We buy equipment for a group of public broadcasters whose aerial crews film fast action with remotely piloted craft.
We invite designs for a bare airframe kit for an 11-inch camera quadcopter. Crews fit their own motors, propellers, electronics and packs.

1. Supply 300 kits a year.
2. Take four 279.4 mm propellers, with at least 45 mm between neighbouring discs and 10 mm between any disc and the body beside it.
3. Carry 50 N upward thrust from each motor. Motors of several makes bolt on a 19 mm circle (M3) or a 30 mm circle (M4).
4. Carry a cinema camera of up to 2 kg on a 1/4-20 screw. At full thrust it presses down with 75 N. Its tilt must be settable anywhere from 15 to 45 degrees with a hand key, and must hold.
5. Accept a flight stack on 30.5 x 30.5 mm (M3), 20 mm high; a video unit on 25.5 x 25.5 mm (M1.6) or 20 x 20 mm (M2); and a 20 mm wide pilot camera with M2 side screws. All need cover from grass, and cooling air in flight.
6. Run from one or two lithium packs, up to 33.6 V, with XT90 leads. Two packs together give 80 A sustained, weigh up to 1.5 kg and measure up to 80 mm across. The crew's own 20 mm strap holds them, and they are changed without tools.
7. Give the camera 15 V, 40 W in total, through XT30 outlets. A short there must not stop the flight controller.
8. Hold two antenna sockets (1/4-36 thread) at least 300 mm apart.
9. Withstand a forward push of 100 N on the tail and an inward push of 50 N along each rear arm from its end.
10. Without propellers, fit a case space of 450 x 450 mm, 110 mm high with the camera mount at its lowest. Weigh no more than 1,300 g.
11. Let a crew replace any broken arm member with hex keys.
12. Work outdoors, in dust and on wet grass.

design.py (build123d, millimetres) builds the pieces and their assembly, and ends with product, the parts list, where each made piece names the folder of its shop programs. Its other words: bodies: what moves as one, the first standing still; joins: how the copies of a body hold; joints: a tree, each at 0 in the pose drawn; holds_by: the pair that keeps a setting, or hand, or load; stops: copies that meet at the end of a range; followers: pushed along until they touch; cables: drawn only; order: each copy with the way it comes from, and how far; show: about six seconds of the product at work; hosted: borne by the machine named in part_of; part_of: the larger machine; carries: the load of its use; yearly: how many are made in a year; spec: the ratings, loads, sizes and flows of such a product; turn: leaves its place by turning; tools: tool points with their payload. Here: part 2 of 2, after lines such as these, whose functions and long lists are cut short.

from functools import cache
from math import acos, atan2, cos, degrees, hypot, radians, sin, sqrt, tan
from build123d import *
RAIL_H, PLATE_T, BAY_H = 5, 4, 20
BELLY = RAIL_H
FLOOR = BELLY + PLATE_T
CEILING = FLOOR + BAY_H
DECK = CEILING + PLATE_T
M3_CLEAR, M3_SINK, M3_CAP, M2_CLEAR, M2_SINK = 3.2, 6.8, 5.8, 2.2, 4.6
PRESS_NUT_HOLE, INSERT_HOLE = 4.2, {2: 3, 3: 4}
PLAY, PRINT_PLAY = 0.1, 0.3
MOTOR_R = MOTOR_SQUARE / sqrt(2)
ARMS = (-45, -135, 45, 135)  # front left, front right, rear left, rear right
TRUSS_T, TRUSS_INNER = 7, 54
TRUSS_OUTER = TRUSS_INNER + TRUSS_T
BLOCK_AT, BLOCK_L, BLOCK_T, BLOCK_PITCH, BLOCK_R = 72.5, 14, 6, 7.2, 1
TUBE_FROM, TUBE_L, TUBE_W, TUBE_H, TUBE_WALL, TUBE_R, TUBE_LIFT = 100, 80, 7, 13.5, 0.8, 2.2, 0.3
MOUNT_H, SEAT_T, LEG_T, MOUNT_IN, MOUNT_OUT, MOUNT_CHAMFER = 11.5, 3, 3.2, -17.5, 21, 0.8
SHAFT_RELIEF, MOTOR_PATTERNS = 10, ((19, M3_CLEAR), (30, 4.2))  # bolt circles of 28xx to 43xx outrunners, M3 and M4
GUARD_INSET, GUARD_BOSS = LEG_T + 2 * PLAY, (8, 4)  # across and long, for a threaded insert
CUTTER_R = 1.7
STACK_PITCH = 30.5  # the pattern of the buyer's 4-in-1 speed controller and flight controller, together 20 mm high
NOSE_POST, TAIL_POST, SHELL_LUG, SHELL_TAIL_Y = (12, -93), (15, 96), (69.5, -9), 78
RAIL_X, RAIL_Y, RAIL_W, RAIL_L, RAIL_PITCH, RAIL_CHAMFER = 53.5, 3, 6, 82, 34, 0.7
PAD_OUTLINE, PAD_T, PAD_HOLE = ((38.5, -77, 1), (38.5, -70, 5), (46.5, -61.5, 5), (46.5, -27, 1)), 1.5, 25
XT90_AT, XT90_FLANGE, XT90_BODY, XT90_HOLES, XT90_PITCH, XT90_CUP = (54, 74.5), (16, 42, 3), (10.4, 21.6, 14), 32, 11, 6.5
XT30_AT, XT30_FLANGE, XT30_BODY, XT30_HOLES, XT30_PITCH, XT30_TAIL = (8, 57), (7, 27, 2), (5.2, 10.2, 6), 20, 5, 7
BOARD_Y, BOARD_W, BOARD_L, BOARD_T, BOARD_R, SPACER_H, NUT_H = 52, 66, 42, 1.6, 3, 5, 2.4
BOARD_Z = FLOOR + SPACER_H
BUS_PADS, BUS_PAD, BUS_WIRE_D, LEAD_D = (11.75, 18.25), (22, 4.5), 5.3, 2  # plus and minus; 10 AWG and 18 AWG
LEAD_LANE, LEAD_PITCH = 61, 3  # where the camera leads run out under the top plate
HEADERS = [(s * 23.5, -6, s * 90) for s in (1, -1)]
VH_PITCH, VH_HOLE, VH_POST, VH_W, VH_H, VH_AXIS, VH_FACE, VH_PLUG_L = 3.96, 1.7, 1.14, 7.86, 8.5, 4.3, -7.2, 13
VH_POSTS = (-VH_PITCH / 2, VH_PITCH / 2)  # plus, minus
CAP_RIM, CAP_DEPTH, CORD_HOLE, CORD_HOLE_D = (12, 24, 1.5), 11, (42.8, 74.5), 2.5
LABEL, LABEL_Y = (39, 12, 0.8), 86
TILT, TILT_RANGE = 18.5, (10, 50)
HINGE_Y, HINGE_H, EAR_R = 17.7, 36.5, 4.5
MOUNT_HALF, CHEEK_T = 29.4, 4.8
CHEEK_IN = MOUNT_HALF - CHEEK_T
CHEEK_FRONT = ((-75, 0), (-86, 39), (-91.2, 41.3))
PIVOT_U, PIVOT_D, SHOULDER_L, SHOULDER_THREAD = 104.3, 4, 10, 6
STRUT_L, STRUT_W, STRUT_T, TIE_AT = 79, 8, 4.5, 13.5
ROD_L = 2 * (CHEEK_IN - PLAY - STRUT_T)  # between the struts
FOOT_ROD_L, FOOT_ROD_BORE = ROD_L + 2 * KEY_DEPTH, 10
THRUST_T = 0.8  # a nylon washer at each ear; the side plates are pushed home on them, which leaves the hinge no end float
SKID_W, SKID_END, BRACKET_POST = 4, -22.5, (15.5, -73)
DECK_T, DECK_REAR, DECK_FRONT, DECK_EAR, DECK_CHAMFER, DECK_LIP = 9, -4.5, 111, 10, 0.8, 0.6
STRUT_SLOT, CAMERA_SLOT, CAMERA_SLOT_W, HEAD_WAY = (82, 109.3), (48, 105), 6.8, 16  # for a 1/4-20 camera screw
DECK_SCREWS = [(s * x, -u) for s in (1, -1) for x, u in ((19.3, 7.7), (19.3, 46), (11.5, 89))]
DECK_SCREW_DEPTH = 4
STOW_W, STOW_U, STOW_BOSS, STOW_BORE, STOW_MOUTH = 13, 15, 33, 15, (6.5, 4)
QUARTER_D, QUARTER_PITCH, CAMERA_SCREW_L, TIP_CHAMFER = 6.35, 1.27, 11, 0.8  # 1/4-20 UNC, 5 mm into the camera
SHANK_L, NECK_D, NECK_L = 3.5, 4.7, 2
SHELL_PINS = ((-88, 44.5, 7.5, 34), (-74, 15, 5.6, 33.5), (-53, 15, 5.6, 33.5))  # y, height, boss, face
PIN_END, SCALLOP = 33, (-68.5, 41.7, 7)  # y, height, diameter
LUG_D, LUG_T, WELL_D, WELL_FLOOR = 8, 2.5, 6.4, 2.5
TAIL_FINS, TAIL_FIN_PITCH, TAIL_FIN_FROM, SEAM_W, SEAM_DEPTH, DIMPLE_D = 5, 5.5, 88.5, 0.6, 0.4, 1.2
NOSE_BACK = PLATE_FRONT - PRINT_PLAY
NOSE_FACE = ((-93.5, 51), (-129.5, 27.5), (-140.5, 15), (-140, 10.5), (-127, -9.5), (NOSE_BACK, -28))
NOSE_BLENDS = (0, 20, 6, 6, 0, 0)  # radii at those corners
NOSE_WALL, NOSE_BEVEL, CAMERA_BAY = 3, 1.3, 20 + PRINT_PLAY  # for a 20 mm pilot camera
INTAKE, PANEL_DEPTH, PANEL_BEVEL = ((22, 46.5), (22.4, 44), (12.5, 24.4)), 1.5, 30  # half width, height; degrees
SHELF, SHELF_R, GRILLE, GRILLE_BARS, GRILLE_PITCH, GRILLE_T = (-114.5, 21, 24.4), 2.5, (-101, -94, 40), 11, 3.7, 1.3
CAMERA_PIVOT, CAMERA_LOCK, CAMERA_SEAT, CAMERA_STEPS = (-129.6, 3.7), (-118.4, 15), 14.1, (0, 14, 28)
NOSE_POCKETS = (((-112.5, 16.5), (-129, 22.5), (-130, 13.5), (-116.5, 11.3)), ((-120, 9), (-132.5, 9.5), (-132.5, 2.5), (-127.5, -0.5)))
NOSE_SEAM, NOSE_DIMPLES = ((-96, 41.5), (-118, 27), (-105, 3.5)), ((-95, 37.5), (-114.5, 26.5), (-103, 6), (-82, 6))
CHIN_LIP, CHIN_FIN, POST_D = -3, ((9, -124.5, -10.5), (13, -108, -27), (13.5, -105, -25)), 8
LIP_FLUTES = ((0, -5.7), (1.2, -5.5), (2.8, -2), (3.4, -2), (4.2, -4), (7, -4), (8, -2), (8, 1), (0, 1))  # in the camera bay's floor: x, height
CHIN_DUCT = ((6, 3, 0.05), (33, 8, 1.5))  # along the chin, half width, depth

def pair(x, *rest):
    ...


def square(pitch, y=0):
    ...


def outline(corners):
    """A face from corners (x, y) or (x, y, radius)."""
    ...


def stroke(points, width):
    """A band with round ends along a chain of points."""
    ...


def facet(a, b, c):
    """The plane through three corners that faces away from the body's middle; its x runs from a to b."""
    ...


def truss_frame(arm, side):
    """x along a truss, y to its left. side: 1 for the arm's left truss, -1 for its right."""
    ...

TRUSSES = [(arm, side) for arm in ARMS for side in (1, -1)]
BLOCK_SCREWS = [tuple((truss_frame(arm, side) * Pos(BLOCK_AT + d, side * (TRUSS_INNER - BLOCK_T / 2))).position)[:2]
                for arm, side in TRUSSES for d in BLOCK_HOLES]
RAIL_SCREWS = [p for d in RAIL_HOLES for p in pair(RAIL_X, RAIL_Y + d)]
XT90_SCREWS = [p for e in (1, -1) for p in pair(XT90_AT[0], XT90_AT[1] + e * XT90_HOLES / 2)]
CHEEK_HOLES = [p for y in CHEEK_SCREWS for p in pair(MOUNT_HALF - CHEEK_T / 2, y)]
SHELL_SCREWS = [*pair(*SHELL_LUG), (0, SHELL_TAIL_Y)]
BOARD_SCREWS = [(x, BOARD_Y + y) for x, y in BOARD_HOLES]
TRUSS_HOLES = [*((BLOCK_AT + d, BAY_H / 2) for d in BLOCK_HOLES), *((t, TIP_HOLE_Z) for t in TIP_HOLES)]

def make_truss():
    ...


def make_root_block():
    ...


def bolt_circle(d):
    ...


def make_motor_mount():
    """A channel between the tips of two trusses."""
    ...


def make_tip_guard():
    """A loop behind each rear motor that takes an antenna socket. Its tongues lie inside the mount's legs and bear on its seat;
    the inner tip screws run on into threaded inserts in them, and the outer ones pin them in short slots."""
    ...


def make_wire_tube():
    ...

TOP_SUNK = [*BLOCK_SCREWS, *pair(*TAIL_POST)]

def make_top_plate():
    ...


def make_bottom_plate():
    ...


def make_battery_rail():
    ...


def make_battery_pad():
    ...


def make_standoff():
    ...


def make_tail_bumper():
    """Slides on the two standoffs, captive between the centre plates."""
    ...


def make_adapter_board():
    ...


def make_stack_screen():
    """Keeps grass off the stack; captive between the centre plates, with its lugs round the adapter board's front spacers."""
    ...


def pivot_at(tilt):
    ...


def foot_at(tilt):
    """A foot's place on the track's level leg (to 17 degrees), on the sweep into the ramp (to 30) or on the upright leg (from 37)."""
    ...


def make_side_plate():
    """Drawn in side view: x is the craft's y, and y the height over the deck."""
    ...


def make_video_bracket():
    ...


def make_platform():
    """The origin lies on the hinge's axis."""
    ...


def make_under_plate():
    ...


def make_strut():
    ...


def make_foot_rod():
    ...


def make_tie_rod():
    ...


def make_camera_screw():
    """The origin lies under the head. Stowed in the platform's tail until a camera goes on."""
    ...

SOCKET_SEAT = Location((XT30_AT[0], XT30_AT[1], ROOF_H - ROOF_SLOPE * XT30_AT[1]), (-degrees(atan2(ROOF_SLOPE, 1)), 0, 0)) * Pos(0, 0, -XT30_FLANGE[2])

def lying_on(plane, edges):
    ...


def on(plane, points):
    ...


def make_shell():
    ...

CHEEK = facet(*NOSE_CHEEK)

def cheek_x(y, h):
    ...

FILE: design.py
@cache
def make_nose():
    back = [(y - 0.9, h) for y, h in CHEEK_FRONT]
    side = [*((*p, r) for p, r in zip(NOSE_FACE, NOSE_BLENDS)), (NOSE_BACK, PRINT_PLAY), (back[0][0], PRINT_PLAY), back[1],
            (back[2][0], back[2][1] - 0.6), (back[2][0], NOSE_FACE[0][1])]
    brow, chin = (facet((0, *a), (0, *b), (1, *a)) for a, b in (NOSE_FACE[:2], NOSE_FACE[4:]))
    shelf_y, shelf_low, shelf_top = SHELF
    far, reach = NOSE_FACE[2][0] - 1, MOUNT_HALF + 5

    def between_cheeks(profile, inset, most=reach):
        with BuildPart(mode=Mode.PRIVATE) as room:
            with BuildSketch(Plane.YZ):
                add(outline(profile))
            extrude(amount=most)
            if most > cheek_x(far, -DECK) - inset:
                split(bisect_by=CHEEK.offset(-inset), keep=Keep.BOTTOM)
        return room.part

    with BuildPart() as nose:
        add(between_cheeks(side, 0))
        chamfer([e for e in lying_on(CHEEK, nose.edges()) if e.center().Y < NOSE_BACK - 1], NOSE_BEVEL)
        # the room behind the grille, and the pilot camera's bay under the shelf
        add(between_cheeks([(GRILLE[1], 47), (-70, 47), (-70, -25), (-102, -25), (-111, -18), (-111, shelf_low), (GRILLE[1], shelf_low)], NOSE_WALL), mode=Mode.SUBTRACT)
        add(between_cheeks([(-110, shelf_low), (-110, -12), (-124, CHIN_LIP - 2), (far, CHIN_LIP + 3), (far, shelf_top + 1), (-110, shelf_top + 1),
                            (-110, shelf_top), (shelf_y, shelf_top, SHELF_R), (shelf_y, shelf_low)], 0, CAMERA_BAY / 2), mode=Mode.SUBTRACT)
        add(between_cheeks([(-133.5, CHIN_LIP + 2), (far, CHIN_LIP + 3), (far, shelf_top + 1), (-124, shelf_top + 1), (-129.5, shelf_low, 3)],
                           1.8, INTAKE[2][0]), mode=Mode.SUBTRACT)
        with BuildSketch(Plane.XZ.offset(-far)):
            add(outline(LIP_FLUTES))
        extrude(amount=far + 120, mode=Mode.SUBTRACT)
        # the intake: a sunk panel, then the mouth with its bars
        with BuildSketch(Plane.XZ.offset(-GRILLE[1] - 1), mode=Mode.PRIVATE) as mouth:
            add(outline([(0, INTAKE[0][1]), (*INTAKE[0], 1.8), (*INTAKE[1], 2), INTAKE[2], (0, INTAKE[2][1])]))
        funnel = extrude(mouth.sketch, amount=GRILLE[1] - far, mode=Mode.PRIVATE)
        panel = split(funnel, brow.offset(-PANEL_DEPTH), Keep.TOP, mode=Mode.PRIVATE).faces().filter_by(brow).first
        extrude(-panel, amount=PANEL_DEPTH + 0.5, taper=-PANEL_BEVEL, mode=Mode.SUBTRACT)
        add(split(funnel, Plane.XY.offset(GRILLE[2]), Keep.BOTTOM, mode=Mode.PRIVATE), mode=Mode.SUBTRACT)
        with BuildSketch(Plane.XY.offset(shelf_top - 1)), Locations((0, (GRILLE[0] + GRILLE[1]) / 2)):
            with GridLocations(GRILLE_PITCH, 1, GRILLE_BARS, 1):
                Rectangle(GRILLE_T, GRILLE[1] - GRILLE[0])
            split(bisect_by=Plane.YZ)
        extrude(amount=GRILLE[2] - shelf_top + 2)
        # pockets for the camera screws: a pivot, and a row of holes for the tilt
        with BuildSketch(Plane.YZ.offset(CAMERA_SEAT)):
            for pocket in NOSE_POCKETS:
                add(outline([(*p, 0.6) for p in pocket]))
        extrude(amount=reach, mode=Mode.SUBTRACT)
        with BuildSketch(Plane.YZ):
            arm = Vector(CAMERA_LOCK) - Vector(CAMERA_PIVOT)
            with Locations(CAMERA_PIVOT, *[Vector(CAMERA_PIVOT) + arm.rotate(Axis.Z, a) for a in CAMERA_STEPS]):
                Circle(M2_CLEAR / 2 + PLAY)
        extrude(amount=reach, mode=Mode.SUBTRACT)
        with BuildSketch(CHEEK):
            add(stroke(on(CHEEK, [(cheek_x(*p), *p) for p in NOSE_SEAM]), SEAM_W))
            with Locations(*on(CHEEK, [(cheek_x(*p), *p) for p in NOSE_DIMPLES])):
                Circle(DIMPLE_D / 2)
        extrude(amount=SEAM_DEPTH, both=True, mode=Mode.SUBTRACT)
        # the chin: a fin, and a sunk duct that ends in a slit
        root = Vector(CHIN_FIN[0]) - chin.z_dir * 1.5
        extrude(Face(Wire.make_polygon([root, CHIN_FIN[1], Vector(CHIN_FIN[2]) - chin.z_dir])), amount=0.7, both=True)
        duct = [chin.from_local_coords((u, 0, w)) + Vector(x, 0, 0) for u, half, deep in CHIN_DUCT
                for x, w in ((-1, 1), (half + 1, 1), (half - deep, -deep), (-1, -deep))]
        loft([Face(Wire.make_polygon(duct[:4])), Face(Wire.make_polygon(duct[4:]))], ruled=True, mode=Mode.SUBTRACT)
        with BuildSketch(chin), Locations((28.5, 0)):
            Rectangle(1, 11)
        extrude(amount=5, both=True, mode=Mode.SUBTRACT)
        # the post that stands between the centre plates
        with BuildSketch(Plane.XY.offset(FLOOR - DECK)):
            add(stroke([NOSE_POST, (NOSE_POST[0] + 3.5, NOSE_BACK - 1)], POST_D))
        post = extrude(amount=BAY_H - PRINT_PLAY, mode=Mode.PRIVATE)
        add(split(post, chin.offset(-1), Keep.BOTTOM, mode=Mode.PRIVATE))
        with Locations((*NOSE_POST, FLOOR - DECK)):
            Cylinder(INSERT_HOLE[3] / 2, 16, mode=Mode.SUBTRACT)
        mirror(about=Plane.YZ)
    return nose.part


# ---------------------------------------------------------------- bought parts

HEX_KEY = {"button": {3: 2, 4: 2.5}, "sunk": {2: 1.3, 3: 2}, "cap": {2: 1.5, 3: 2.5}, "set": {3: 1.5}}


@cache
def screw(kind, d, length, shoulder=0):
    """ISO 7380 button, ISO 10642 sunk, ISO 4762 cap or ISO 4026 set screw; with a shoulder, a button-head pivot screw."""
    r = d / 2
    head = {"button": [(0.95 * d, 0), (0.95 * d, 0.08 * d), (0.86 * d, 0.24 * d), (0.38 * d, 0.55 * d)], "sunk": [(r, r - 1.12 * d), (1.12 * d, 0)],
            "cap": [({2: 1.9, 3: 2.75}.get(d), 0), ({2: 1.9, 3: 2.75}.get(d), d)], "set": [(r, 0)]}[kind]
    top = head[-1][1]
    shank = [(1.5, -shoulder - length), (1.5, -shoulder), (r - 0.02, -shoulder), (r - 0.02, 0)] if shoulder else [(r, -length)]
    with BuildPart() as part:
        with BuildSketch(Plane.XZ):
            with BuildLine():
                Polyline((0, top), (0, shank[0][1]), *shank, *([(r, 0)] if kind in ("button", "cap") and not shoulder else []), *head[:2])
                if kind == "button":
                    ThreePointArc(*head[1:])
                Line(head[-1], (0, top))
            make_face()
        revolve(axis=Axis.Z)
        with BuildSketch(Plane.XY.offset(top)):
            RegularPolygon(HEX_KEY[kind][d] / 2, 6, major_radius=False)
        extrude(amount=-0.4 * d, mode=Mode.SUBTRACT)
    return part.part


@cache
def ring(*steps, bore):
    """Washers, spacers, inserts and press nuts: (diameter, from, to) steps round a bore."""
    with BuildPart() as part:
        for d, low, high in steps:
            with Locations((0, 0, (low + high) / 2)):
                Cylinder(d / 2, high - low)
        Hole(bore / 2)
    return part.part


@cache
def lock_nut():
    with BuildPart() as part:
        with BuildSketch():
            RegularPolygon(5.5 / 2, 6, major_radius=False)
        extrude(amount=NUT_H)
        Cylinder(2.5, 4, align=(Align.CENTER, Align.CENTER, Align.MIN))
        Hole(3 / 2)
    return part.part


@cache
def make_pack_plug():
    """z = 0 is the face of the flange that bears on the plate; the mouth opens downward."""
    with BuildPart() as plug:
        with BuildSketch():
            RectangleRounded(*XT90_FLANGE[:2], 1)
        extrude(amount=-XT90_FLANGE[2])
        with BuildSketch():
            RectangleRounded(*XT90_BODY[:2], CUTTER_R)
        extrude(amount=XT90_BODY[2])
        with BuildSketch(Plane.XY.offset(-XT90_FLANGE[2])):
            RectangleRounded(XT90_BODY[0] - 2, XT90_BODY[1] - 2, 1.5)
        extrude(amount=12, mode=Mode.SUBTRACT)
        with Locations((0, XT90_PITCH / 2), (0, -XT90_PITCH / 2)):
            Hole(4.5 / 2)
        with Locations(*[Location((0, e * XT90_HOLES / 2, -XT90_FLANGE[2]), (180, 0, 0)) for e in (1, -1)]):
            CounterSinkHole(M3_CLEAR / 2, M3_SINK / 2, counter_sink_angle=90)
    return plug.part


@cache
def make_plug_cap():
    """Fills an idle plug's mouth round its live pins; it shares the plug's origin."""
    with BuildPart() as cap:
        with BuildSketch(Plane.XY.offset(-XT90_FLANGE[2])):
            RectangleRounded(*CAP_RIM[:2], 2)
        extrude(amount=-CAP_RIM[2])
        with BuildSketch(Plane.XY.offset(-XT90_FLANGE[2])):
            RectangleRounded(XT90_BODY[0] - 2, XT90_BODY[1] - 2, 1.5)
        extrude(amount=CAP_DEPTH)
        top = CAP_DEPTH - XT90_FLANGE[2]
        with Locations((0, XT90_PITCH / 2, top), (0, -XT90_PITCH / 2, top)):
            Hole(4.5 / 2, top + 0.5)
    return cap.part


@cache
def make_warning_label():
    with BuildPart() as label:
        with BuildSketch():
            RectangleRounded(*LABEL[:2], 1)
        extrude(amount=-LABEL[2])
    return label.part


@cache
def make_pack_pin():
    with BuildPart() as pin:
        Cylinder(4.5 / 2, XT90_BODY[2], align=(Align.CENTER, Align.CENTER, Align.MIN))
        with Locations((0, 0, XT90_BODY[2])):
            Cylinder(XT90_CUP / 2, XT90_CUP, align=(Align.CENTER, Align.CENTER, Align.MIN))
        with Locations((0, 0, XT90_BODY[2] + XT90_CUP)):
            Hole(XT90_CUP / 2 - 0.6, XT90_CUP - 1)
            Box(XT90_CUP, XT90_CUP, XT90_CUP + 2, align=(Align.MAX, Align.CENTER, Align.CENTER), mode=Mode.SUBTRACT)
    return pin.part


@cache
def make_camera_socket():
    with BuildPart() as socket:
        with BuildSketch():
            RectangleRounded(*XT30_FLANGE[:2], 1)
        extrude(amount=XT30_FLANGE[2])
        with BuildSketch(Plane.XY.offset(-4)):
            RectangleRounded(*XT30_BODY[:2], 1.2)
        extrude(amount=4 + XT30_FLANGE[2] + XT30_BODY[2])
        with Locations((0, XT30_PITCH / 2), (0, -XT30_PITCH / 2)):
            Hole(3 / 2)
        with Locations(*[(0, e * XT30_HOLES / 2, XT30_FLANGE[2]) for e in (1, -1)]):
            CounterSinkHole(M2_CLEAR / 2, M2_SINK / 2, counter_sink_angle=90)
    return socket.part


@cache
def make_socket_contact():
    with BuildPart() as contact:
        top = XT30_FLANGE[2] + XT30_BODY[2]
        with Locations((0, 0, top)):
            Cylinder(3 / 2, top + XT30_TAIL, align=(Align.CENTER, Align.CENTER, Align.MAX))
            Hole(1, 6)
    return contact.part


@cache
def make_header_post():
    """The origin lies in its hole, on the board's top; the header's mouth opens to -y."""
    r = VH_POST / 2
    with BuildPart() as post:
        with BuildSketch(Plane.YZ):
            add(outline([(r, -3.2), (r, VH_AXIS + r), (-14.9, VH_AXIS + r), (-14.9, VH_AXIS - r), (-r, VH_AXIS - r), (-r, -3.2)]))
        extrude(amount=r, both=True)
    return post.part


def housing(body, lock, depth):
    """A header's or a plug's nylon: side views of its body and of its half of the lock, with ways for the posts."""
    with BuildPart() as part:
        for profile, width in ((body, VH_W), (lock, VH_W - 2.1)):
            with BuildSketch(Plane.YZ):
                add(outline(profile))
            extrude(amount=width / 2, both=True)
        with BuildSketch(Plane.XZ), Locations(*[(d, VH_AXIS) for d in VH_POSTS]):
            Rectangle(VH_POST, VH_POST)
        extrude(amount=depth, mode=Mode.SUBTRACT)
    return part.part


@cache
def make_header():
    return housing([(-4, 0), (-4, VH_H), (VH_FACE, VH_H), (VH_FACE, 0)],
                   [(VH_FACE, VH_H - 1.3), (VH_FACE, VH_H), (-11, VH_H), (-11, VH_H + 0.5), (-11.5, VH_H + 0.5), (-13.4, VH_H - 0.2), (-13.4, VH_H - 1.3)], 8)


@cache
def make_lead_plug():
    back, top = VH_FACE - VH_PLUG_L, VH_H - 1.4
    return housing([(VH_FACE, 0.6), (VH_FACE, top), (back, top), (back, 0.6)],
                   [(back + 0.5, top), (back + 0.5, VH_H + 1.5), (-9.5, VH_H + 1.5), (-9.5, VH_H + 0.6), (-10.4, VH_H + 0.1), (-10.9, VH_H + 0.1),
                    (-10.9, VH_H + 0.6), (back + 2, VH_H + 0.6), (back + 2, top)], 15.5)


# ---------------------------------------------------------------- places

SIDES = (1, -1)
DOWN = Rot(180, 0, 0)
ON_DECK = Pos(0, 0, DECK)
PLATFORM = Pos(0, HINGE_Y, DECK + HINGE_H) * Rot(-TILT, 0, 0)
PIVOT, FOOT = (Vector(0, y, DECK + h) for y, h in (pivot_at(TILT), foot_at(TILT)))
TIE = PIVOT + (FOOT - PIVOT).normalized() * TIE_AT
SINK = (M3_SINK - 6.72) / 2
SOCKETS = [ON_DECK * Pos((s - 1) * XT30_AT[0], 0) * SOCKET_SEAT * Rot(0, 0, 90 * (1 - s)) for s in SIDES]
HEADER_PLACES = [Pos(x, BOARD_Y + y, BOARD_Z + BOARD_T) * Rot(0, 0, turn) for x, y, turn in HEADERS]


def sideways(side, x, point):
    """For a screw whose head points out to that side."""
    return Location((side * x, point.Y, point.Z), (0, side * 90, 0))


def through_truss(arm, side, t, z, face=TRUSS_OUTER):
    return truss_frame(arm, side) * Location((t, side * face, FLOOR + z), (-side * 90, 0, 0))


def motor_place(arm):
    return Rot(0, 0, arm) * Pos(MOTOR_R, 0, FLOOR)


TUBED = [(ARMS[0], 1), (ARMS[1], -1), (ARMS[2], -1), (ARMS[3], 1)]

if __name__ == "__main__":
    press_nut = ring((4.2, -0.9, 0), (6.3, 0, 1.5), bore=3)
    assembly = Compound(children=[
        Pos(0, 0, BELLY) * make_bottom_plate(),  # Bottom plate-1
        Pos(0, 0, CEILING) * make_top_plate(),  # Top plate-1
        *[truss_frame(a, s) * Pos(0, s * (TRUSS_INNER + TRUSS_T / 2) + TRUSS_T / 2, FLOOR) * Rot(90, 0, 0) * make_truss() for a, s in TRUSSES],  # Truss
        *[truss_frame(a, s) * Pos(BLOCK_AT, s * (TRUSS_INNER - BLOCK_T / 2), FLOOR + BAY_H / 2) * make_root_block() for a, s in TRUSSES],  # Root block
        *[through_truss(a, s, *hole) * screw("button", 3, 12) for a, s in TRUSSES for hole in TRUSS_HOLES[:2]],  # Root screw, thread lock
        *[through_truss(a, s, *hole) * screw("button", 3, 10) for a, s in TRUSSES[:4] for hole in TRUSS_HOLES[2:]],  # Front tip screw, thread lock
        *[through_truss(a, s, *TRUSS_HOLES[3]) * screw("button", 3, 12) for a, s in TRUSSES[4:]],  # Rear tip screw, thread lock
        *[through_truss(a, s, *TRUSS_HOLES[2]) * screw("button", 3, 14) for a, s in TRUSSES[4:]],  # Guard screw, thread lock
        *[through_truss(a, s, *TRUSS_HOLES[2], TRUSS_INNER - GUARD_INSET) * ring((4, -4, 0), bore=3) for a, s in TRUSSES[4:]],  # Guard insert
        *[motor_place(a) * make_motor_mount() for a in ARMS],  # Motor mount
        *[motor_place(a) * make_tip_guard() for a in ARMS[2:]],  # Tip guard
        *[motor_place(a) * Pos(x, y, MOUNT_H - SEAT_T) * DOWN * screw("button", 4, 8) for a in ARMS for x, y in bolt_circle(MOTOR_PATTERNS[1][0])],  # Motor screw, thread lock
        *[truss_frame(a, s) * Pos(TUBE_FROM, s * (TRUSS_INNER - TUBE_W / 2), FLOOR + TUBE_LIFT + TUBE_H / 2) * make_wire_tube() for a, s in TUBED],  # Wire tube
        *[Pos(x, y, BELLY + SINK) * DOWN * screw("sunk", 3, 10) for x, y in BLOCK_SCREWS],  # Lower plate screw, thread lock
        *[Pos(x, y, DECK - SINK) * screw("sunk", 3, 10) for x, y in TOP_SUNK],  # Upper plate screw, thread lock
        *[Pos(x, y, FLOOR) * make_standoff() for x, y in pair(*TAIL_POST)],  # Standoff
        Pos(0, 0, CEILING - PRINT_PLAY / 2) * make_tail_bumper(),  # Tail bumper-1
        *[Pos(x, y, BELLY) * DOWN * screw("button", 3, 10) for x, y in (*pair(*TAIL_POST), *pair(*NOSE_POST))],  # Belly screw, thread lock
        *[Pos(x, y, BELLY) * Rot(180, 0, 90) * make_battery_rail() for x, y in pair(RAIL_X, RAIL_Y)],  # Battery rail
        *[Pos(x, y, FLOOR - SINK) * screw("sunk", 3, 8) for x, y in RAIL_SCREWS],  # Rail screw, thread lock
        Pos(0, 0, BELLY - PAD_T) * make_battery_pad(),  # Battery pad-1
        Pos(0, LABEL_Y, BELLY) * make_warning_label(),  # Warning label-1
        *[Pos(x, y, BELLY) * make_plug_cap() for x, y in pair(*XT90_AT)],  # Plug cap
        *[Pos(x, y, BELLY) * make_pack_plug() for x, y in pair(*XT90_AT)],  # Pack plug
        *[Pos(x, y + e * XT90_PITCH / 2, BELLY) * Rot(0, 0, 0 if x > 0 else 180) * make_pack_pin() for x, y in pair(*XT90_AT) for e in SIDES],  # Pack plug pin
        *[Pos(x, y, BELLY - XT90_FLANGE[2] + SINK) * DOWN * screw("sunk", 3, 10) for x, y in XT90_SCREWS],  # Plug screw, thread lock
        *[place * press_nut for place in (*(Pos(x, y, FLOOR) for x, y in XT90_SCREWS), *(Pos(x, y, CEILING) * DOWN for x, y in SHELL_SCREWS))],  # Press nut
        *[Pos(x, y, BELLY + SINK) * DOWN * screw("sunk", 3, 35) for x, y in square(STACK_PITCH)],  # Stack screw
        *[Pos(x, y, FLOOR) * lock_nut() for x, y in square(STACK_PITCH)],  # Stack nut
        *[Pos(x, y, BELLY + SINK) * DOWN * screw("sunk", 3, 16) for x, y in BOARD_SCREWS],  # Board screw
        *[Pos(x, y, FLOOR) * ring((6, 0, SPACER_H), bore=M3_CLEAR) for x, y in BOARD_SCREWS],  # Board spacer
        Pos(0, BOARD_Y, BOARD_Z) * make_adapter_board(),  # Adapter board-1
        Pos(0, 0, FLOOR) * make_stack_screen(),  # Stack screen-1
        *[Pos(x, y, BOARD_Z + BOARD_T) * lock_nut() for x, y in BOARD_SCREWS],  # Board nut
        *[place * make_header() for place in HEADER_PLACES],  # Header
        *[place * Pos(d, 0) * make_header_post() for place in HEADER_PLACES for d in VH_POSTS],  # Header post
        *[place * make_lead_plug() for place in HEADER_PLACES],  # Lead plug
        *[Plane.YZ.offset(x).location * Pos(0, DECK) * make_side_plate() for x in (CHEEK_IN, -MOUNT_HALF)],  # Side plate
        *[Pos(x, y, CEILING) * DOWN * screw("button", 3, 10) for x, y in CHEEK_HOLES],  # Side plate screw, thread lock
        ON_DECK * make_video_bracket(),  # Video bracket-1
        *[Pos(x, y, CEILING) * DOWN * screw("button", 3, 10) for x, y in pair(*BRACKET_POST)],  # Bracket screw, thread lock
        PLATFORM * make_platform(),  # Platform-1
        PLATFORM * Pos(0, 0, -DECK_T / 2) * make_under_plate(),  # Under plate-1
        *[PLATFORM * Pos(x, y, DECK_T / 2 - DECK_SCREW_DEPTH) * screw("cap", 3, 16) for x, y in DECK_SCREWS],  # Platform screw, thread lock
        PLATFORM * Location((0, -STOW_U, 0), (-90, 0, 0)) * make_camera_screw(),  # Camera screw-1
        *[sideways(s, MOUNT_HALF + PLAY, p) * screw("button", PIVOT_D, SHOULDER_THREAD, SHOULDER_L) for p in (PLATFORM.position, PIVOT) for s in SIDES],  # Pivot screw, thread lock
        *[sideways(s, CHEEK_IN - THRUST_T, PLATFORM.position) * ring((9, 0, THRUST_T), bore=4.3) for s in SIDES],  # Hinge washer
        *[Plane(PIVOT + Vector(s * ROD_L / 2, 0, 0), x_dir=FOOT - PIVOT, z_dir=(s, 0, 0)).location * make_strut() for s in SIDES],  # Strut
        sideways(1, -ROD_L / 2, TIE) * make_tie_rod(),  # Tie rod-1
        *[sideways(s, ROD_L / 2 + STRUT_T - 0.06, TIE) * screw("sunk", 2, 8) for s in SIDES],  # Tie screw, thread lock
        Plane(FOOT - Vector(FOOT_ROD_L / 2, 0, 0), x_dir=FOOT - PIVOT, z_dir=(1, 0, 0)).location * make_foot_rod(),  # Foot rod-1
        *[sideways(s, MOUNT_HALF, FOOT) * ring((6, 0, 0.5), bore=M3_CLEAR) for s in SIDES],  # Clamp washer
        *[sideways(s, MOUNT_HALF + 0.5, FOOT) * screw("cap", 3, 16) for s in SIDES],  # Clamp screw, thread lock
        ON_DECK * make_nose(),  # Nose-1
        *[Pos(at) * DOWN * ring((4, -4, 0), bore=3) for at in (*pair(*NOSE_POST, FLOOR), *pair(*BRACKET_POST, DECK))],  # Post insert
        *[sideways(s, CAMERA_SEAT, Vector(0, y, DECK + h)) * screw("cap", 2, 6) for y, h in (CAMERA_PIVOT, CAMERA_LOCK) for s in SIDES],  # Pilot camera screw
        ON_DECK * make_shell(),  # Shell-1
        *[Pos(x, y, DECK + LUG_T) * screw("button", 3, 10) for x, y in SHELL_SCREWS],  # Shell screw, thread lock
        *[sideways(s, PIN_END, Vector(0, y, DECK + h)) * screw("set", 3, 8) for y, h, *_ in SHELL_PINS for s in SIDES],  # Shell pin, thread lock
        *[place * make_camera_socket() for place in SOCKETS],  # Camera socket
        *[place * Pos(0, e * XT30_PITCH / 2) * make_socket_contact() for place in SOCKETS for e in SIDES],  # Socket contact
        *[place * Pos(0, e * XT30_HOLES / 2) * ring((3, -4, 0), bore=2) for place in SOCKETS for e in SIDES],  # Socket insert
        *[place * Pos(0, e * XT30_HOLES / 2, XT30_FLANGE[2] - 0.06) * screw("sunk", 2, 6) for place in SOCKETS for e in SIDES],  # Socket screw, thread lock
    ])


def copies(name, *numbers):
    return [f"{name}-{n}" for n in numbers]


def upto(name, count, start=1):
    return copies(name, *range(start, start + count))


def way(place, axis=(0, 0, 1)):
    """Where a place's axis points."""
    return list((place * Pos(axis)).position - place.position)


def put(names, direction=None, travel=30):
    return {"put": names, **({"from": list(direction), "travel": travel} if direction else {})}


def arm_steps(k):
    """An arm is built aside: the mount, then on each side a truss with its block."""
    arm, steps = ARMS[k], [put([f"Motor mount-{k + 1}"])]
    outward = {n: Vector(way(truss_frame(arm, side), (0, side, 0))) for n, side in enumerate(SIDES, 2 * k + 1)}
    if k >= 2:
        inserts = [put([f"Guard insert-{n - 4}"], out, 10) for n, out in outward.items()]
        steps += [{"group": f"guard {k - 1}", "steps": [put([f"Tip guard-{k - 1}"]), *inserts]}, put([f"@guard {k - 1}"], BOTTOM, 15)]
    for n, out in outward.items():
        tip = upto("Front tip screw, thread lock", 2, 2 * n - 1) if k < 2 else [f"{name} screw, thread lock-{n - 4}" for name in ("Rear tip", "Guard")]
        steps += [put([f"Truss-{n}"], out), put(tip, out), put([f"Root block-{n}"], -out, 15), put(upto("Root screw, thread lock", 2, 2 * n - 1), out)]
    return [*steps, put([f"Wire tube-{k + 1}"], way(truss_frame(*TUBED[k]), (0, -TUBED[k][1], 0)), 10)]


def from_sides(name, start=1, travel=25):
    return [put([f"{name}-{n}"], (s, 0, 0), travel) for n, s in enumerate(SIDES, start)]


def lead(d, finish, *points):
    return {"d": d, "finish": finish, "through": [["frame", list(at), list(Vector(direction).normalized())] for at, direction in points]}

def leads():
    """Silicone wire, plus in red: from each pack plug to the board's bus pads, and from each camera socket to its plug"""
    out = []
    for s, socket, header in zip(SIDES, SOCKETS, HEADER_PLACES):
        for e, post, pad, finish in zip((-1, 1), VH_POSTS, BUS_PADS, ("red rubber", "black rubber")):
            cup = (s * XT90_AT[0], XT90_AT[1] + e * XT90_PITCH / 2, BELLY + XT90_BODY[2] + XT90_CUP - BUS_WIRE_D / 2)
            on_pad = [((s * x, BOARD_Y + pad, BOARD_Z + BOARD_T + BUS_WIRE_D / 2), (-s, 0, 0)) for x in (5, 0.5)]
            out.append(lead(BUS_WIRE_D, finish, (cup, (-s, 0, 0)), *on_pad))
            tail = (socket * Pos(0, -e * XT30_PITCH / 2, -XT30_TAIL)).position
            end = (header * Pos(post, VH_FACE - VH_PLUG_L, VH_AXIS)).position
            lane = Vector(end.X, LEAD_LANE - s * e * LEAD_PITCH / 2, CEILING - 2.5)  # a half turn leads from there into the plug
            half, aside = (end - lane) / 2, Vector(s * (end - lane).length / 2, 0, 0)
            turn = [(lane + half * (1 - cos(a)) + aside * sin(a), half * sin(a) + aside * cos(a)) for a in map(radians, range(0, 181, 45))]
            out.append(lead(LEAD_D, finish, (tail, way(socket, (0, 0, -1))), ((s * 20, lane.Y, lane.Z), (s, 0, 0)), *turn))
    return out


TOP, BOTTOM, OFF_ROOF = (0, 0, 1), (0, 0, -1), way(SOCKET_SEAT)
CARBON = {"material": "phenolic laminate", "finish": "#2a2a2c plastic"}
ALLOY = {"material": "aluminium 7075-T6", "finish": "black anodised"}
NYLON = {"material": "PA12", "finish": "#2b2b2b plastic"}
BRIGHT, BLACK = {"finish": "stainless steel"}, {"finish": "black zinc flake"}
XT90, XT30, VH = "Amass XT90E-M panel plug, 45 A, 90 A peak", "Amass XT30E-F panel socket, 15 A", "JST B2PS-VH header, 10 A"

product = {
    "name": "StarTruss 11 cinelifter frame kit",
    "yearly": 300,
    "part_of": "11-inch cinema quadcopter",
    "pieces": {
        "Bottom plate": {"folder": "bottom_plate", **CARBON},
        "Top plate": {"folder": "top_plate", **CARBON},
        "Truss": {"folder": "truss", **CARBON},
        "Root block": {"folder": "root_block", **ALLOY},
        "Motor mount": {"folder": "motor_mount", **ALLOY, "finish": "dark grey anodised"},
        "Tip guard": {"folder": "tip_guard", **NYLON},
        "Wire tube": {"folder": "wire_tube", "material": "ABS", "finish": "black plastic"},
        "Standoff": {"folder": "standoff", **ALLOY},
        "Tail bumper": {"folder": "tail_bumper", **NYLON},
        "Battery rail": {"folder": "battery_rail", **ALLOY},
        "Battery pad": {"folder": "battery_pad", "material": "rubber EPDM", "finish": "black rubber"},
        "Adapter board": {"folder": "adapter_board", "material": "FR4", "finish": "black plastic"},
        "Stack screen": {"folder": "stack_screen", **NYLON},
        "Side plate": {"folder": "side_plate", **ALLOY},
        "Platform": {"folder": "platform", **ALLOY},
        "Under plate": {"folder": "under_plate", **ALLOY},
        "Strut": {"folder": "strut", **ALLOY},
        "Tie rod": {"folder": "tie_rod", "material": "stainless steel 303", **BRIGHT},
        "Foot rod": {"folder": "foot_rod", "material": "stainless steel 303", **BRIGHT},
        "Camera screw": {"folder": "camera_screw", "material": "stainless steel 303", **BRIGHT,
                         "threads": [{"male": True, "d": QUARTER_D, "pitch": QUARTER_PITCH, "from": [0, 0, -SHANK_L - NECK_L], "to": [0, 0, -CAMERA_SCREW_L]}]},
        "Video bracket": {"folder": "video_bracket", **NYLON},
        "Nose": {"folder": "nose", **NYLON},
        "Shell": {"folder": "shell", **NYLON},
        "Root screw, thread lock": {"bought": "ISO7380 M3x12", **BRIGHT},
        "Front tip screw, thread lock": {"bought": "ISO7380 M3x10", **BRIGHT},
        "Rear tip screw, thread lock": {"bought": "ISO7380 M3x12", **BRIGHT},
        "Guard screw, thread lock": {"bought": "ISO7380 M3x14", **BRIGHT},
        "Guard insert": {"bought": "INSERT M3x4"},
        "Motor screw, thread lock": {"bought": "ISO7380 M4x8", "hosted": True, **BRIGHT},  # they go into the buyer's motors
        "Lower plate screw, thread lock": {"bought": "ISO10642 M3x10", **BRIGHT},
        "Upper plate screw, thread lock": {"bought": "ISO10642 M3x10", **BRIGHT},
        "Belly screw, thread lock": {"bought": "ISO7380 M3x10", **BRIGHT},
        "Rail screw, thread lock": {"bought": "ISO10642 M3x8", **BLACK},
        "Pack plug": {"bought": XT90, "material": "PA6", "finish": "black plastic", "grams": 4},
        "Pack plug pin": {"bought": XT90, "material": "brass C360", "finish": "gold", "grams": 2.5},
        "Plug cap": {"bought": "rubber cap for XT90 plug, with 30 mm cord", "material": "rubber EPDM", "finish": "red rubber", "grams": 2.3},
        # It reads: One pack type only. Measure both: volts must be equal.
        "Warning label": {"bought": "engraved ABS label 39 x 12 x 0.8", "material": "ABS", "finish": "#f2c200 plastic", "grams": 0.4},
        "Plug screw, thread lock": {"bought": "ISO10642 M3x10", **BLACK},
        "Press nut": {"bought": "CLINCH M3"},
        "Stack screw": {"bought": "ISO10642 M3x35", **BLACK},  # 27 mm stand free over their nuts, for the buyer's stack and its own nuts
        "Stack nut": {"bought": "ISO10511 M3"},
        "Board screw": {"bought": "ISO10642 M3x16", **BLACK},
        "Board spacer": {"bought": "round spacer 3.2 x 6 x 5", "material": "aluminium 6061-T6", "finish": "black anodised", "grams": 0.27},
        "Board nut": {"bought": "ISO10511 M3"},
        "Header": {"bought": VH, "material": "PA6", "finish": "black plastic", "grams": 0.3},
        "Header post": {"bought": VH, "material": "brass C260", "finish": "tin", "grams": 0.25},
        "Lead plug": {"bought": "JST VHR-2N plug with crimp contacts, 7 A on 18 AWG", "material": "PA6", "finish": "black plastic", "grams": 0.8},
        "Side plate screw, thread lock": {"bought": "ISO7380 M3x10", **BRIGHT},
        "Platform screw, thread lock": {"bought": "ISO4762 M3x16", **BRIGHT},
        "Pivot screw, thread lock": {"bought": "button-head shoulder screw 4 x 10, M3", "material": "stainless steel 304", **BRIGHT, "grams": 1.8,
                                     "threads": [{"male": True, "d": 3, "pitch": 0.5, "from": [0, 0, -SHOULDER_L], "to": [0, 0, -SHOULDER_L - SHOULDER_THREAD]}]},
        "Hinge washer": {"bought": "nylon washer 4.3 x 9 x 0.8", "material": "PA6", "finish": "black plastic", "grams": 0.05},
        "Tie screw, thread lock": {"bought": "ISO10642 M2x8", **BLACK},
        "Clamp washer": {"bought": "ISO 7092 small washer 3.2 x 6 x 0.5", "material": "mild steel S235", **BLACK, "grams": 0.08},
        "Clamp screw, thread lock": {"bought": "ISO4762 M3x16", **BRIGHT},  # its lock is a nylon patch, which outlasts resetting
        "Bracket screw, thread lock": {"bought": "ISO7380 M3x10", **BRIGHT},
        "Post insert": {"bought": "INSERT M3x4"},
        "Pilot camera screw": {"bought": "ISO4762 M2x6", "hosted": True, **BRIGHT},  # they go into the buyer's pilot camera
        "Shell screw, thread lock": {"bought": "ISO7380 M3x10", **BRIGHT},
        "Shell pin, thread lock": {"bought": "ISO4026 M3x8", **BLACK},
        "Camera socket": {"bought": XT30, "material": "PA6", "finish": "black plastic", "grams": 0.9},
        "Socket contact": {"bought": XT30, "material": "brass C360", "finish": "gold", "grams": 0.5},
        "Socket insert": {"bought": "INSERT M2x4"},
        "Socket screw, thread lock": {"bought": "ISO10642 M2x6", **BLACK},
    },
    "bodies": {
        "frame": ["Bottom plate-1"],
        "platform": ["Platform-1", "Under plate-1", "Camera screw-1", *upto("Platform screw, thread lock", 6), *upto("Pivot screw, thread lock", 4),
                     *upto("Hinge washer", 2)],
        "struts": [*upto("Strut", 2), "Tie rod-1", "Foot rod-1", *upto("Tie screw, thread lock", 2), *upto("Clamp washer", 2), *upto("Clamp screw, thread lock", 2)],
    },
    # The tubes, the pad and the label stick on with adhesive tape
    "joins": [
        *[[f"Wire tube-{k + 1}", f"Truss-{TRUSSES.index(t) + 1}", "glue"] for k, t in enumerate(TUBED)],
        ["Battery pad-1", "Bottom plate-1", "glue"],
        ["Warning label-1", "Bottom plate-1", "glue"],
        *[[f"Plug cap-{k}", f"Pack plug-{k}", "press"] for k in (1, 2)],
        *[[n, "Bottom plate-1", "press"] for n in upto("Press nut", 4)],
        *[[n, "Top plate-1", "press"] for n in upto("Press nut", 3, 5)],
        *[[n, "Nose-1", "press"] for n in upto("Post insert", 2)],
        *[[n, "Video bracket-1", "press"] for n in upto("Post insert", 2, 3)],
        *[[n, "Shell-1", "press"] for n in upto("Socket insert", 4)],
        *[[n, f"Tip guard-{k}", "press"] for k in (1, 2) for n in upto("Guard insert", 2, 2 * k - 1)],
        *[[n, "Adapter board-1", "solder"] for n in upto("Header post", 4)],
        *[[f"Lead plug-{k}", f"Header-{k}", "snap"] for k in (1, 2)],
    ],
    "joints": [
        {"name": "tilt", "type": "hinge", "on": "frame", "moves": "platform", "at": list(PLATFORM.position), "axis": [-1, 0, 0],
         "range": [a - TILT for a in TILT_RANGE], "holds_by": ["Clamp washer-1", "Side plate-1"]},
        {"name": "strut", "type": "hinge", "on": "platform", "moves": "struts", "at": list(PIVOT), "axis": [-1, 0, 0], "range": [-8, 17]},
    ],
    # The clamp screws, captive in the side plates' tracks, guide the feet both ways
    "followers": [{"joint": "strut", "between": ["Foot rod-1", "Video bracket-1"], "toward": 1}],
    "stops": [{"joint": "tilt", "at": a - TILT, "between": ["Clamp screw, thread lock-1", "Side plate-1"]} for a in TILT_RANGE],
    "tools": [{"on": "Platform-1", "at": list((PLATFORM * Pos(0, -sum(CAMERA_SLOT) / 2, DECK_T / 2)).position), "payload_kg": 2}],
    "carries": [{"on": ["Platform-1"], "newtons": 20}],
    # Pack rail, 22 to 34 V (6S to 8S): a 10 AWG pair from each XT90 plug (45 A, 90 A peak) meets the other end to end on the adapter
    # board's pads J1 and J2, which puts the plugs in parallel. The buyer solders the 4-in-1 speed controller's leads to the same joints.
    # Flight controller, and the video unit behind its regulator: plug J5 (17 W, 0.5 A on a full 8S pack), from the pack rail through
    # its own 1.6 A fuse F2.
    # Camera rail, 15 V, 3 A: from the pack rail through the 4 A fuse F1 and a step-down converter that limits its current, to the
    # headers J3 and J4 and by 18 AWG leads to the two XT30 sockets (1.5 A each).
    # The kit has no motor, sensor or stop button: the pilot disarms by radio.
    "cables": leads(),
    "order": [
        put(["Top plate-1"]), put(upto("Press nut", 3, 5), BOTTOM),
        *[step for k in range(4) for step in ({"group": f"arm {k + 1}", "steps": arm_steps(k)}, put([f"@arm {k + 1}"], BOTTOM, 40),
                                              put(upto("Upper plate screw, thread lock", 4, 4 * k + 1), TOP))],
        put(upto("Standoff", 2), BOTTOM), put(upto("Upper plate screw, thread lock", 2, 17), TOP), put(["Tail bumper-1"], BOTTOM),
        {"group": "bracket", "steps": [put(["Video bracket-1"]), put(upto("Post insert", 2, 3), BOTTOM, 10)]},
        put(["@bracket"], TOP, 60), put(upto("Bracket screw, thread lock", 2), BOTTOM),
        # The camera mount is built aside, and screwed down with its clamps slack.
        {"group": "struts", "steps": [put(["Tie rod-1"]), *from_sides("Strut"), *from_sides("Tie screw, thread lock")]},
        {"group": "mount", "steps": [
            put(["Platform-1"]), put(["Under plate-1"], way(PLATFORM, BOTTOM)), put(upto("Platform screw, thread lock", 6), way(PLATFORM)),
            put(["Camera screw-1"], way(PLATFORM, (0, 1, 0)), 35), put(["@struts"], way(PLATFORM, BOTTOM), 30), *from_sides("Pivot screw, thread lock", 3),
            put(["Foot rod-1"], (FOOT - PIVOT).normalized(), 15), *from_sides("Hinge washer", travel=15), *from_sides("Side plate"),
            *from_sides("Pivot screw, thread lock"), *from_sides("Clamp washer", travel=15), *from_sides("Clamp screw, thread lock", travel=20)]},
        put(["@mount"], TOP, 70), put(upto("Side plate screw, thread lock", 6), BOTTOM),
        {"group": "board", "steps": [put(["Adapter board-1"]), *[put([f"Header-{k + 1}", *upto("Header post", 2, 2 * k + 1)], TOP, 15) for k in range(2)]]},
        {"group": "belly", "steps": [
            put(["Bottom plate-1"]), put(upto("Press nut", 4), TOP), put(upto("Battery rail", 2), BOTTOM), put(upto("Rail screw, thread lock", 6), TOP),
            *[put([f"Pack plug-{k + 1}", *upto("Pack plug pin", 2, 2 * k + 1)], BOTTOM, 40) for k in range(2)], put(upto("Plug screw, thread lock", 4), BOTTOM),
            put(upto("Stack screw", 4), BOTTOM, 40), put(upto("Stack nut", 4), TOP, 35),
            put(upto("Board screw", 4), BOTTOM), put(upto("Board spacer", 4), TOP), put(["Stack screen-1"], TOP, 35), put(["@board"], TOP), put(upto("Board nut", 4), TOP)]},
        put(["@belly"], BOTTOM, 40), put(upto("Lower plate screw, thread lock", 16), BOTTOM), put(upto("Belly screw, thread lock", 2), BOTTOM),
        {"group": "nose", "steps": [put(["Nose-1"]), put(upto("Post insert", 2), BOTTOM, 10)]},
        put(["@nose"], (0, -1, 0), 50), put(upto("Belly screw, thread lock", 2, 3), BOTTOM),
        {"group": "shell", "steps": [put(["Shell-1"]), put(upto("Socket insert", 4), OFF_ROOF),
                                     *[put([f"Camera socket-{k + 1}", *upto("Socket contact", 2, 2 * k + 1)], OFF_ROOF) for k in range(2)],
                                     put(upto("Socket screw, thread lock", 4), OFF_ROOF)]},
        # The shell slides in from behind with its tail raised, and swings down about its front pin holes. Its leads drop through the
        # top plate's window and are plugged in from the bay's open sides. It opens the same way.
        {"put": ["@shell"], "turn": {"at": [0, SHELL_PINS[0][0], DECK + SHELL_PINS[0][1]], "axis": [1, 0, 0], "angle": 24}, "path": [[0, 110, 65]]},
        *[{"put": [f"Lead plug-{n}"], "path": [[s * 40, 0, 0], [0, 0, -30]]} for n, s in enumerate(SIDES, 1)],
        put(upto("Shell screw, thread lock", 3), TOP), *[step for k in (1, 3, 5) for step in from_sides("Shell pin, thread lock", k)],
        put(["Battery pad-1"], BOTTOM), put(["Warning label-1"], BOTTOM), put(upto("Plug cap", 2), BOTTOM),
        put(upto("Motor screw, thread lock", 16), BOTTOM),
        *from_sides("Pilot camera screw"), *from_sides("Pilot camera screw", 3),
    ],
    "show": [{"move": {"tilt": TILT_RANGE[0] - TILT}, "seconds": 1}, {"move": {"tilt": TILT_RANGE[1] - TILT}, "seconds": 3},
             {"move": {"tilt": 0}, "seconds": 2}],
    "spec": {"grams": 1160, "volts": 33.6, "use": "drone, outdoor",
             "loads": [{"on": "Platform-1", "newtons": 75, "way": [0, 0, -1]},
                       {"on": "Motor mount-1", "newtons": 50, "way": [0, 0, 1]}],
             "mates": [["Platform-1", "1/4-20"], ["Motor mount-1", "PCD 30"], ["Motor mount-1", "PCD 19"], ["Bottom plate-1", "holes 30.5"]]},
}
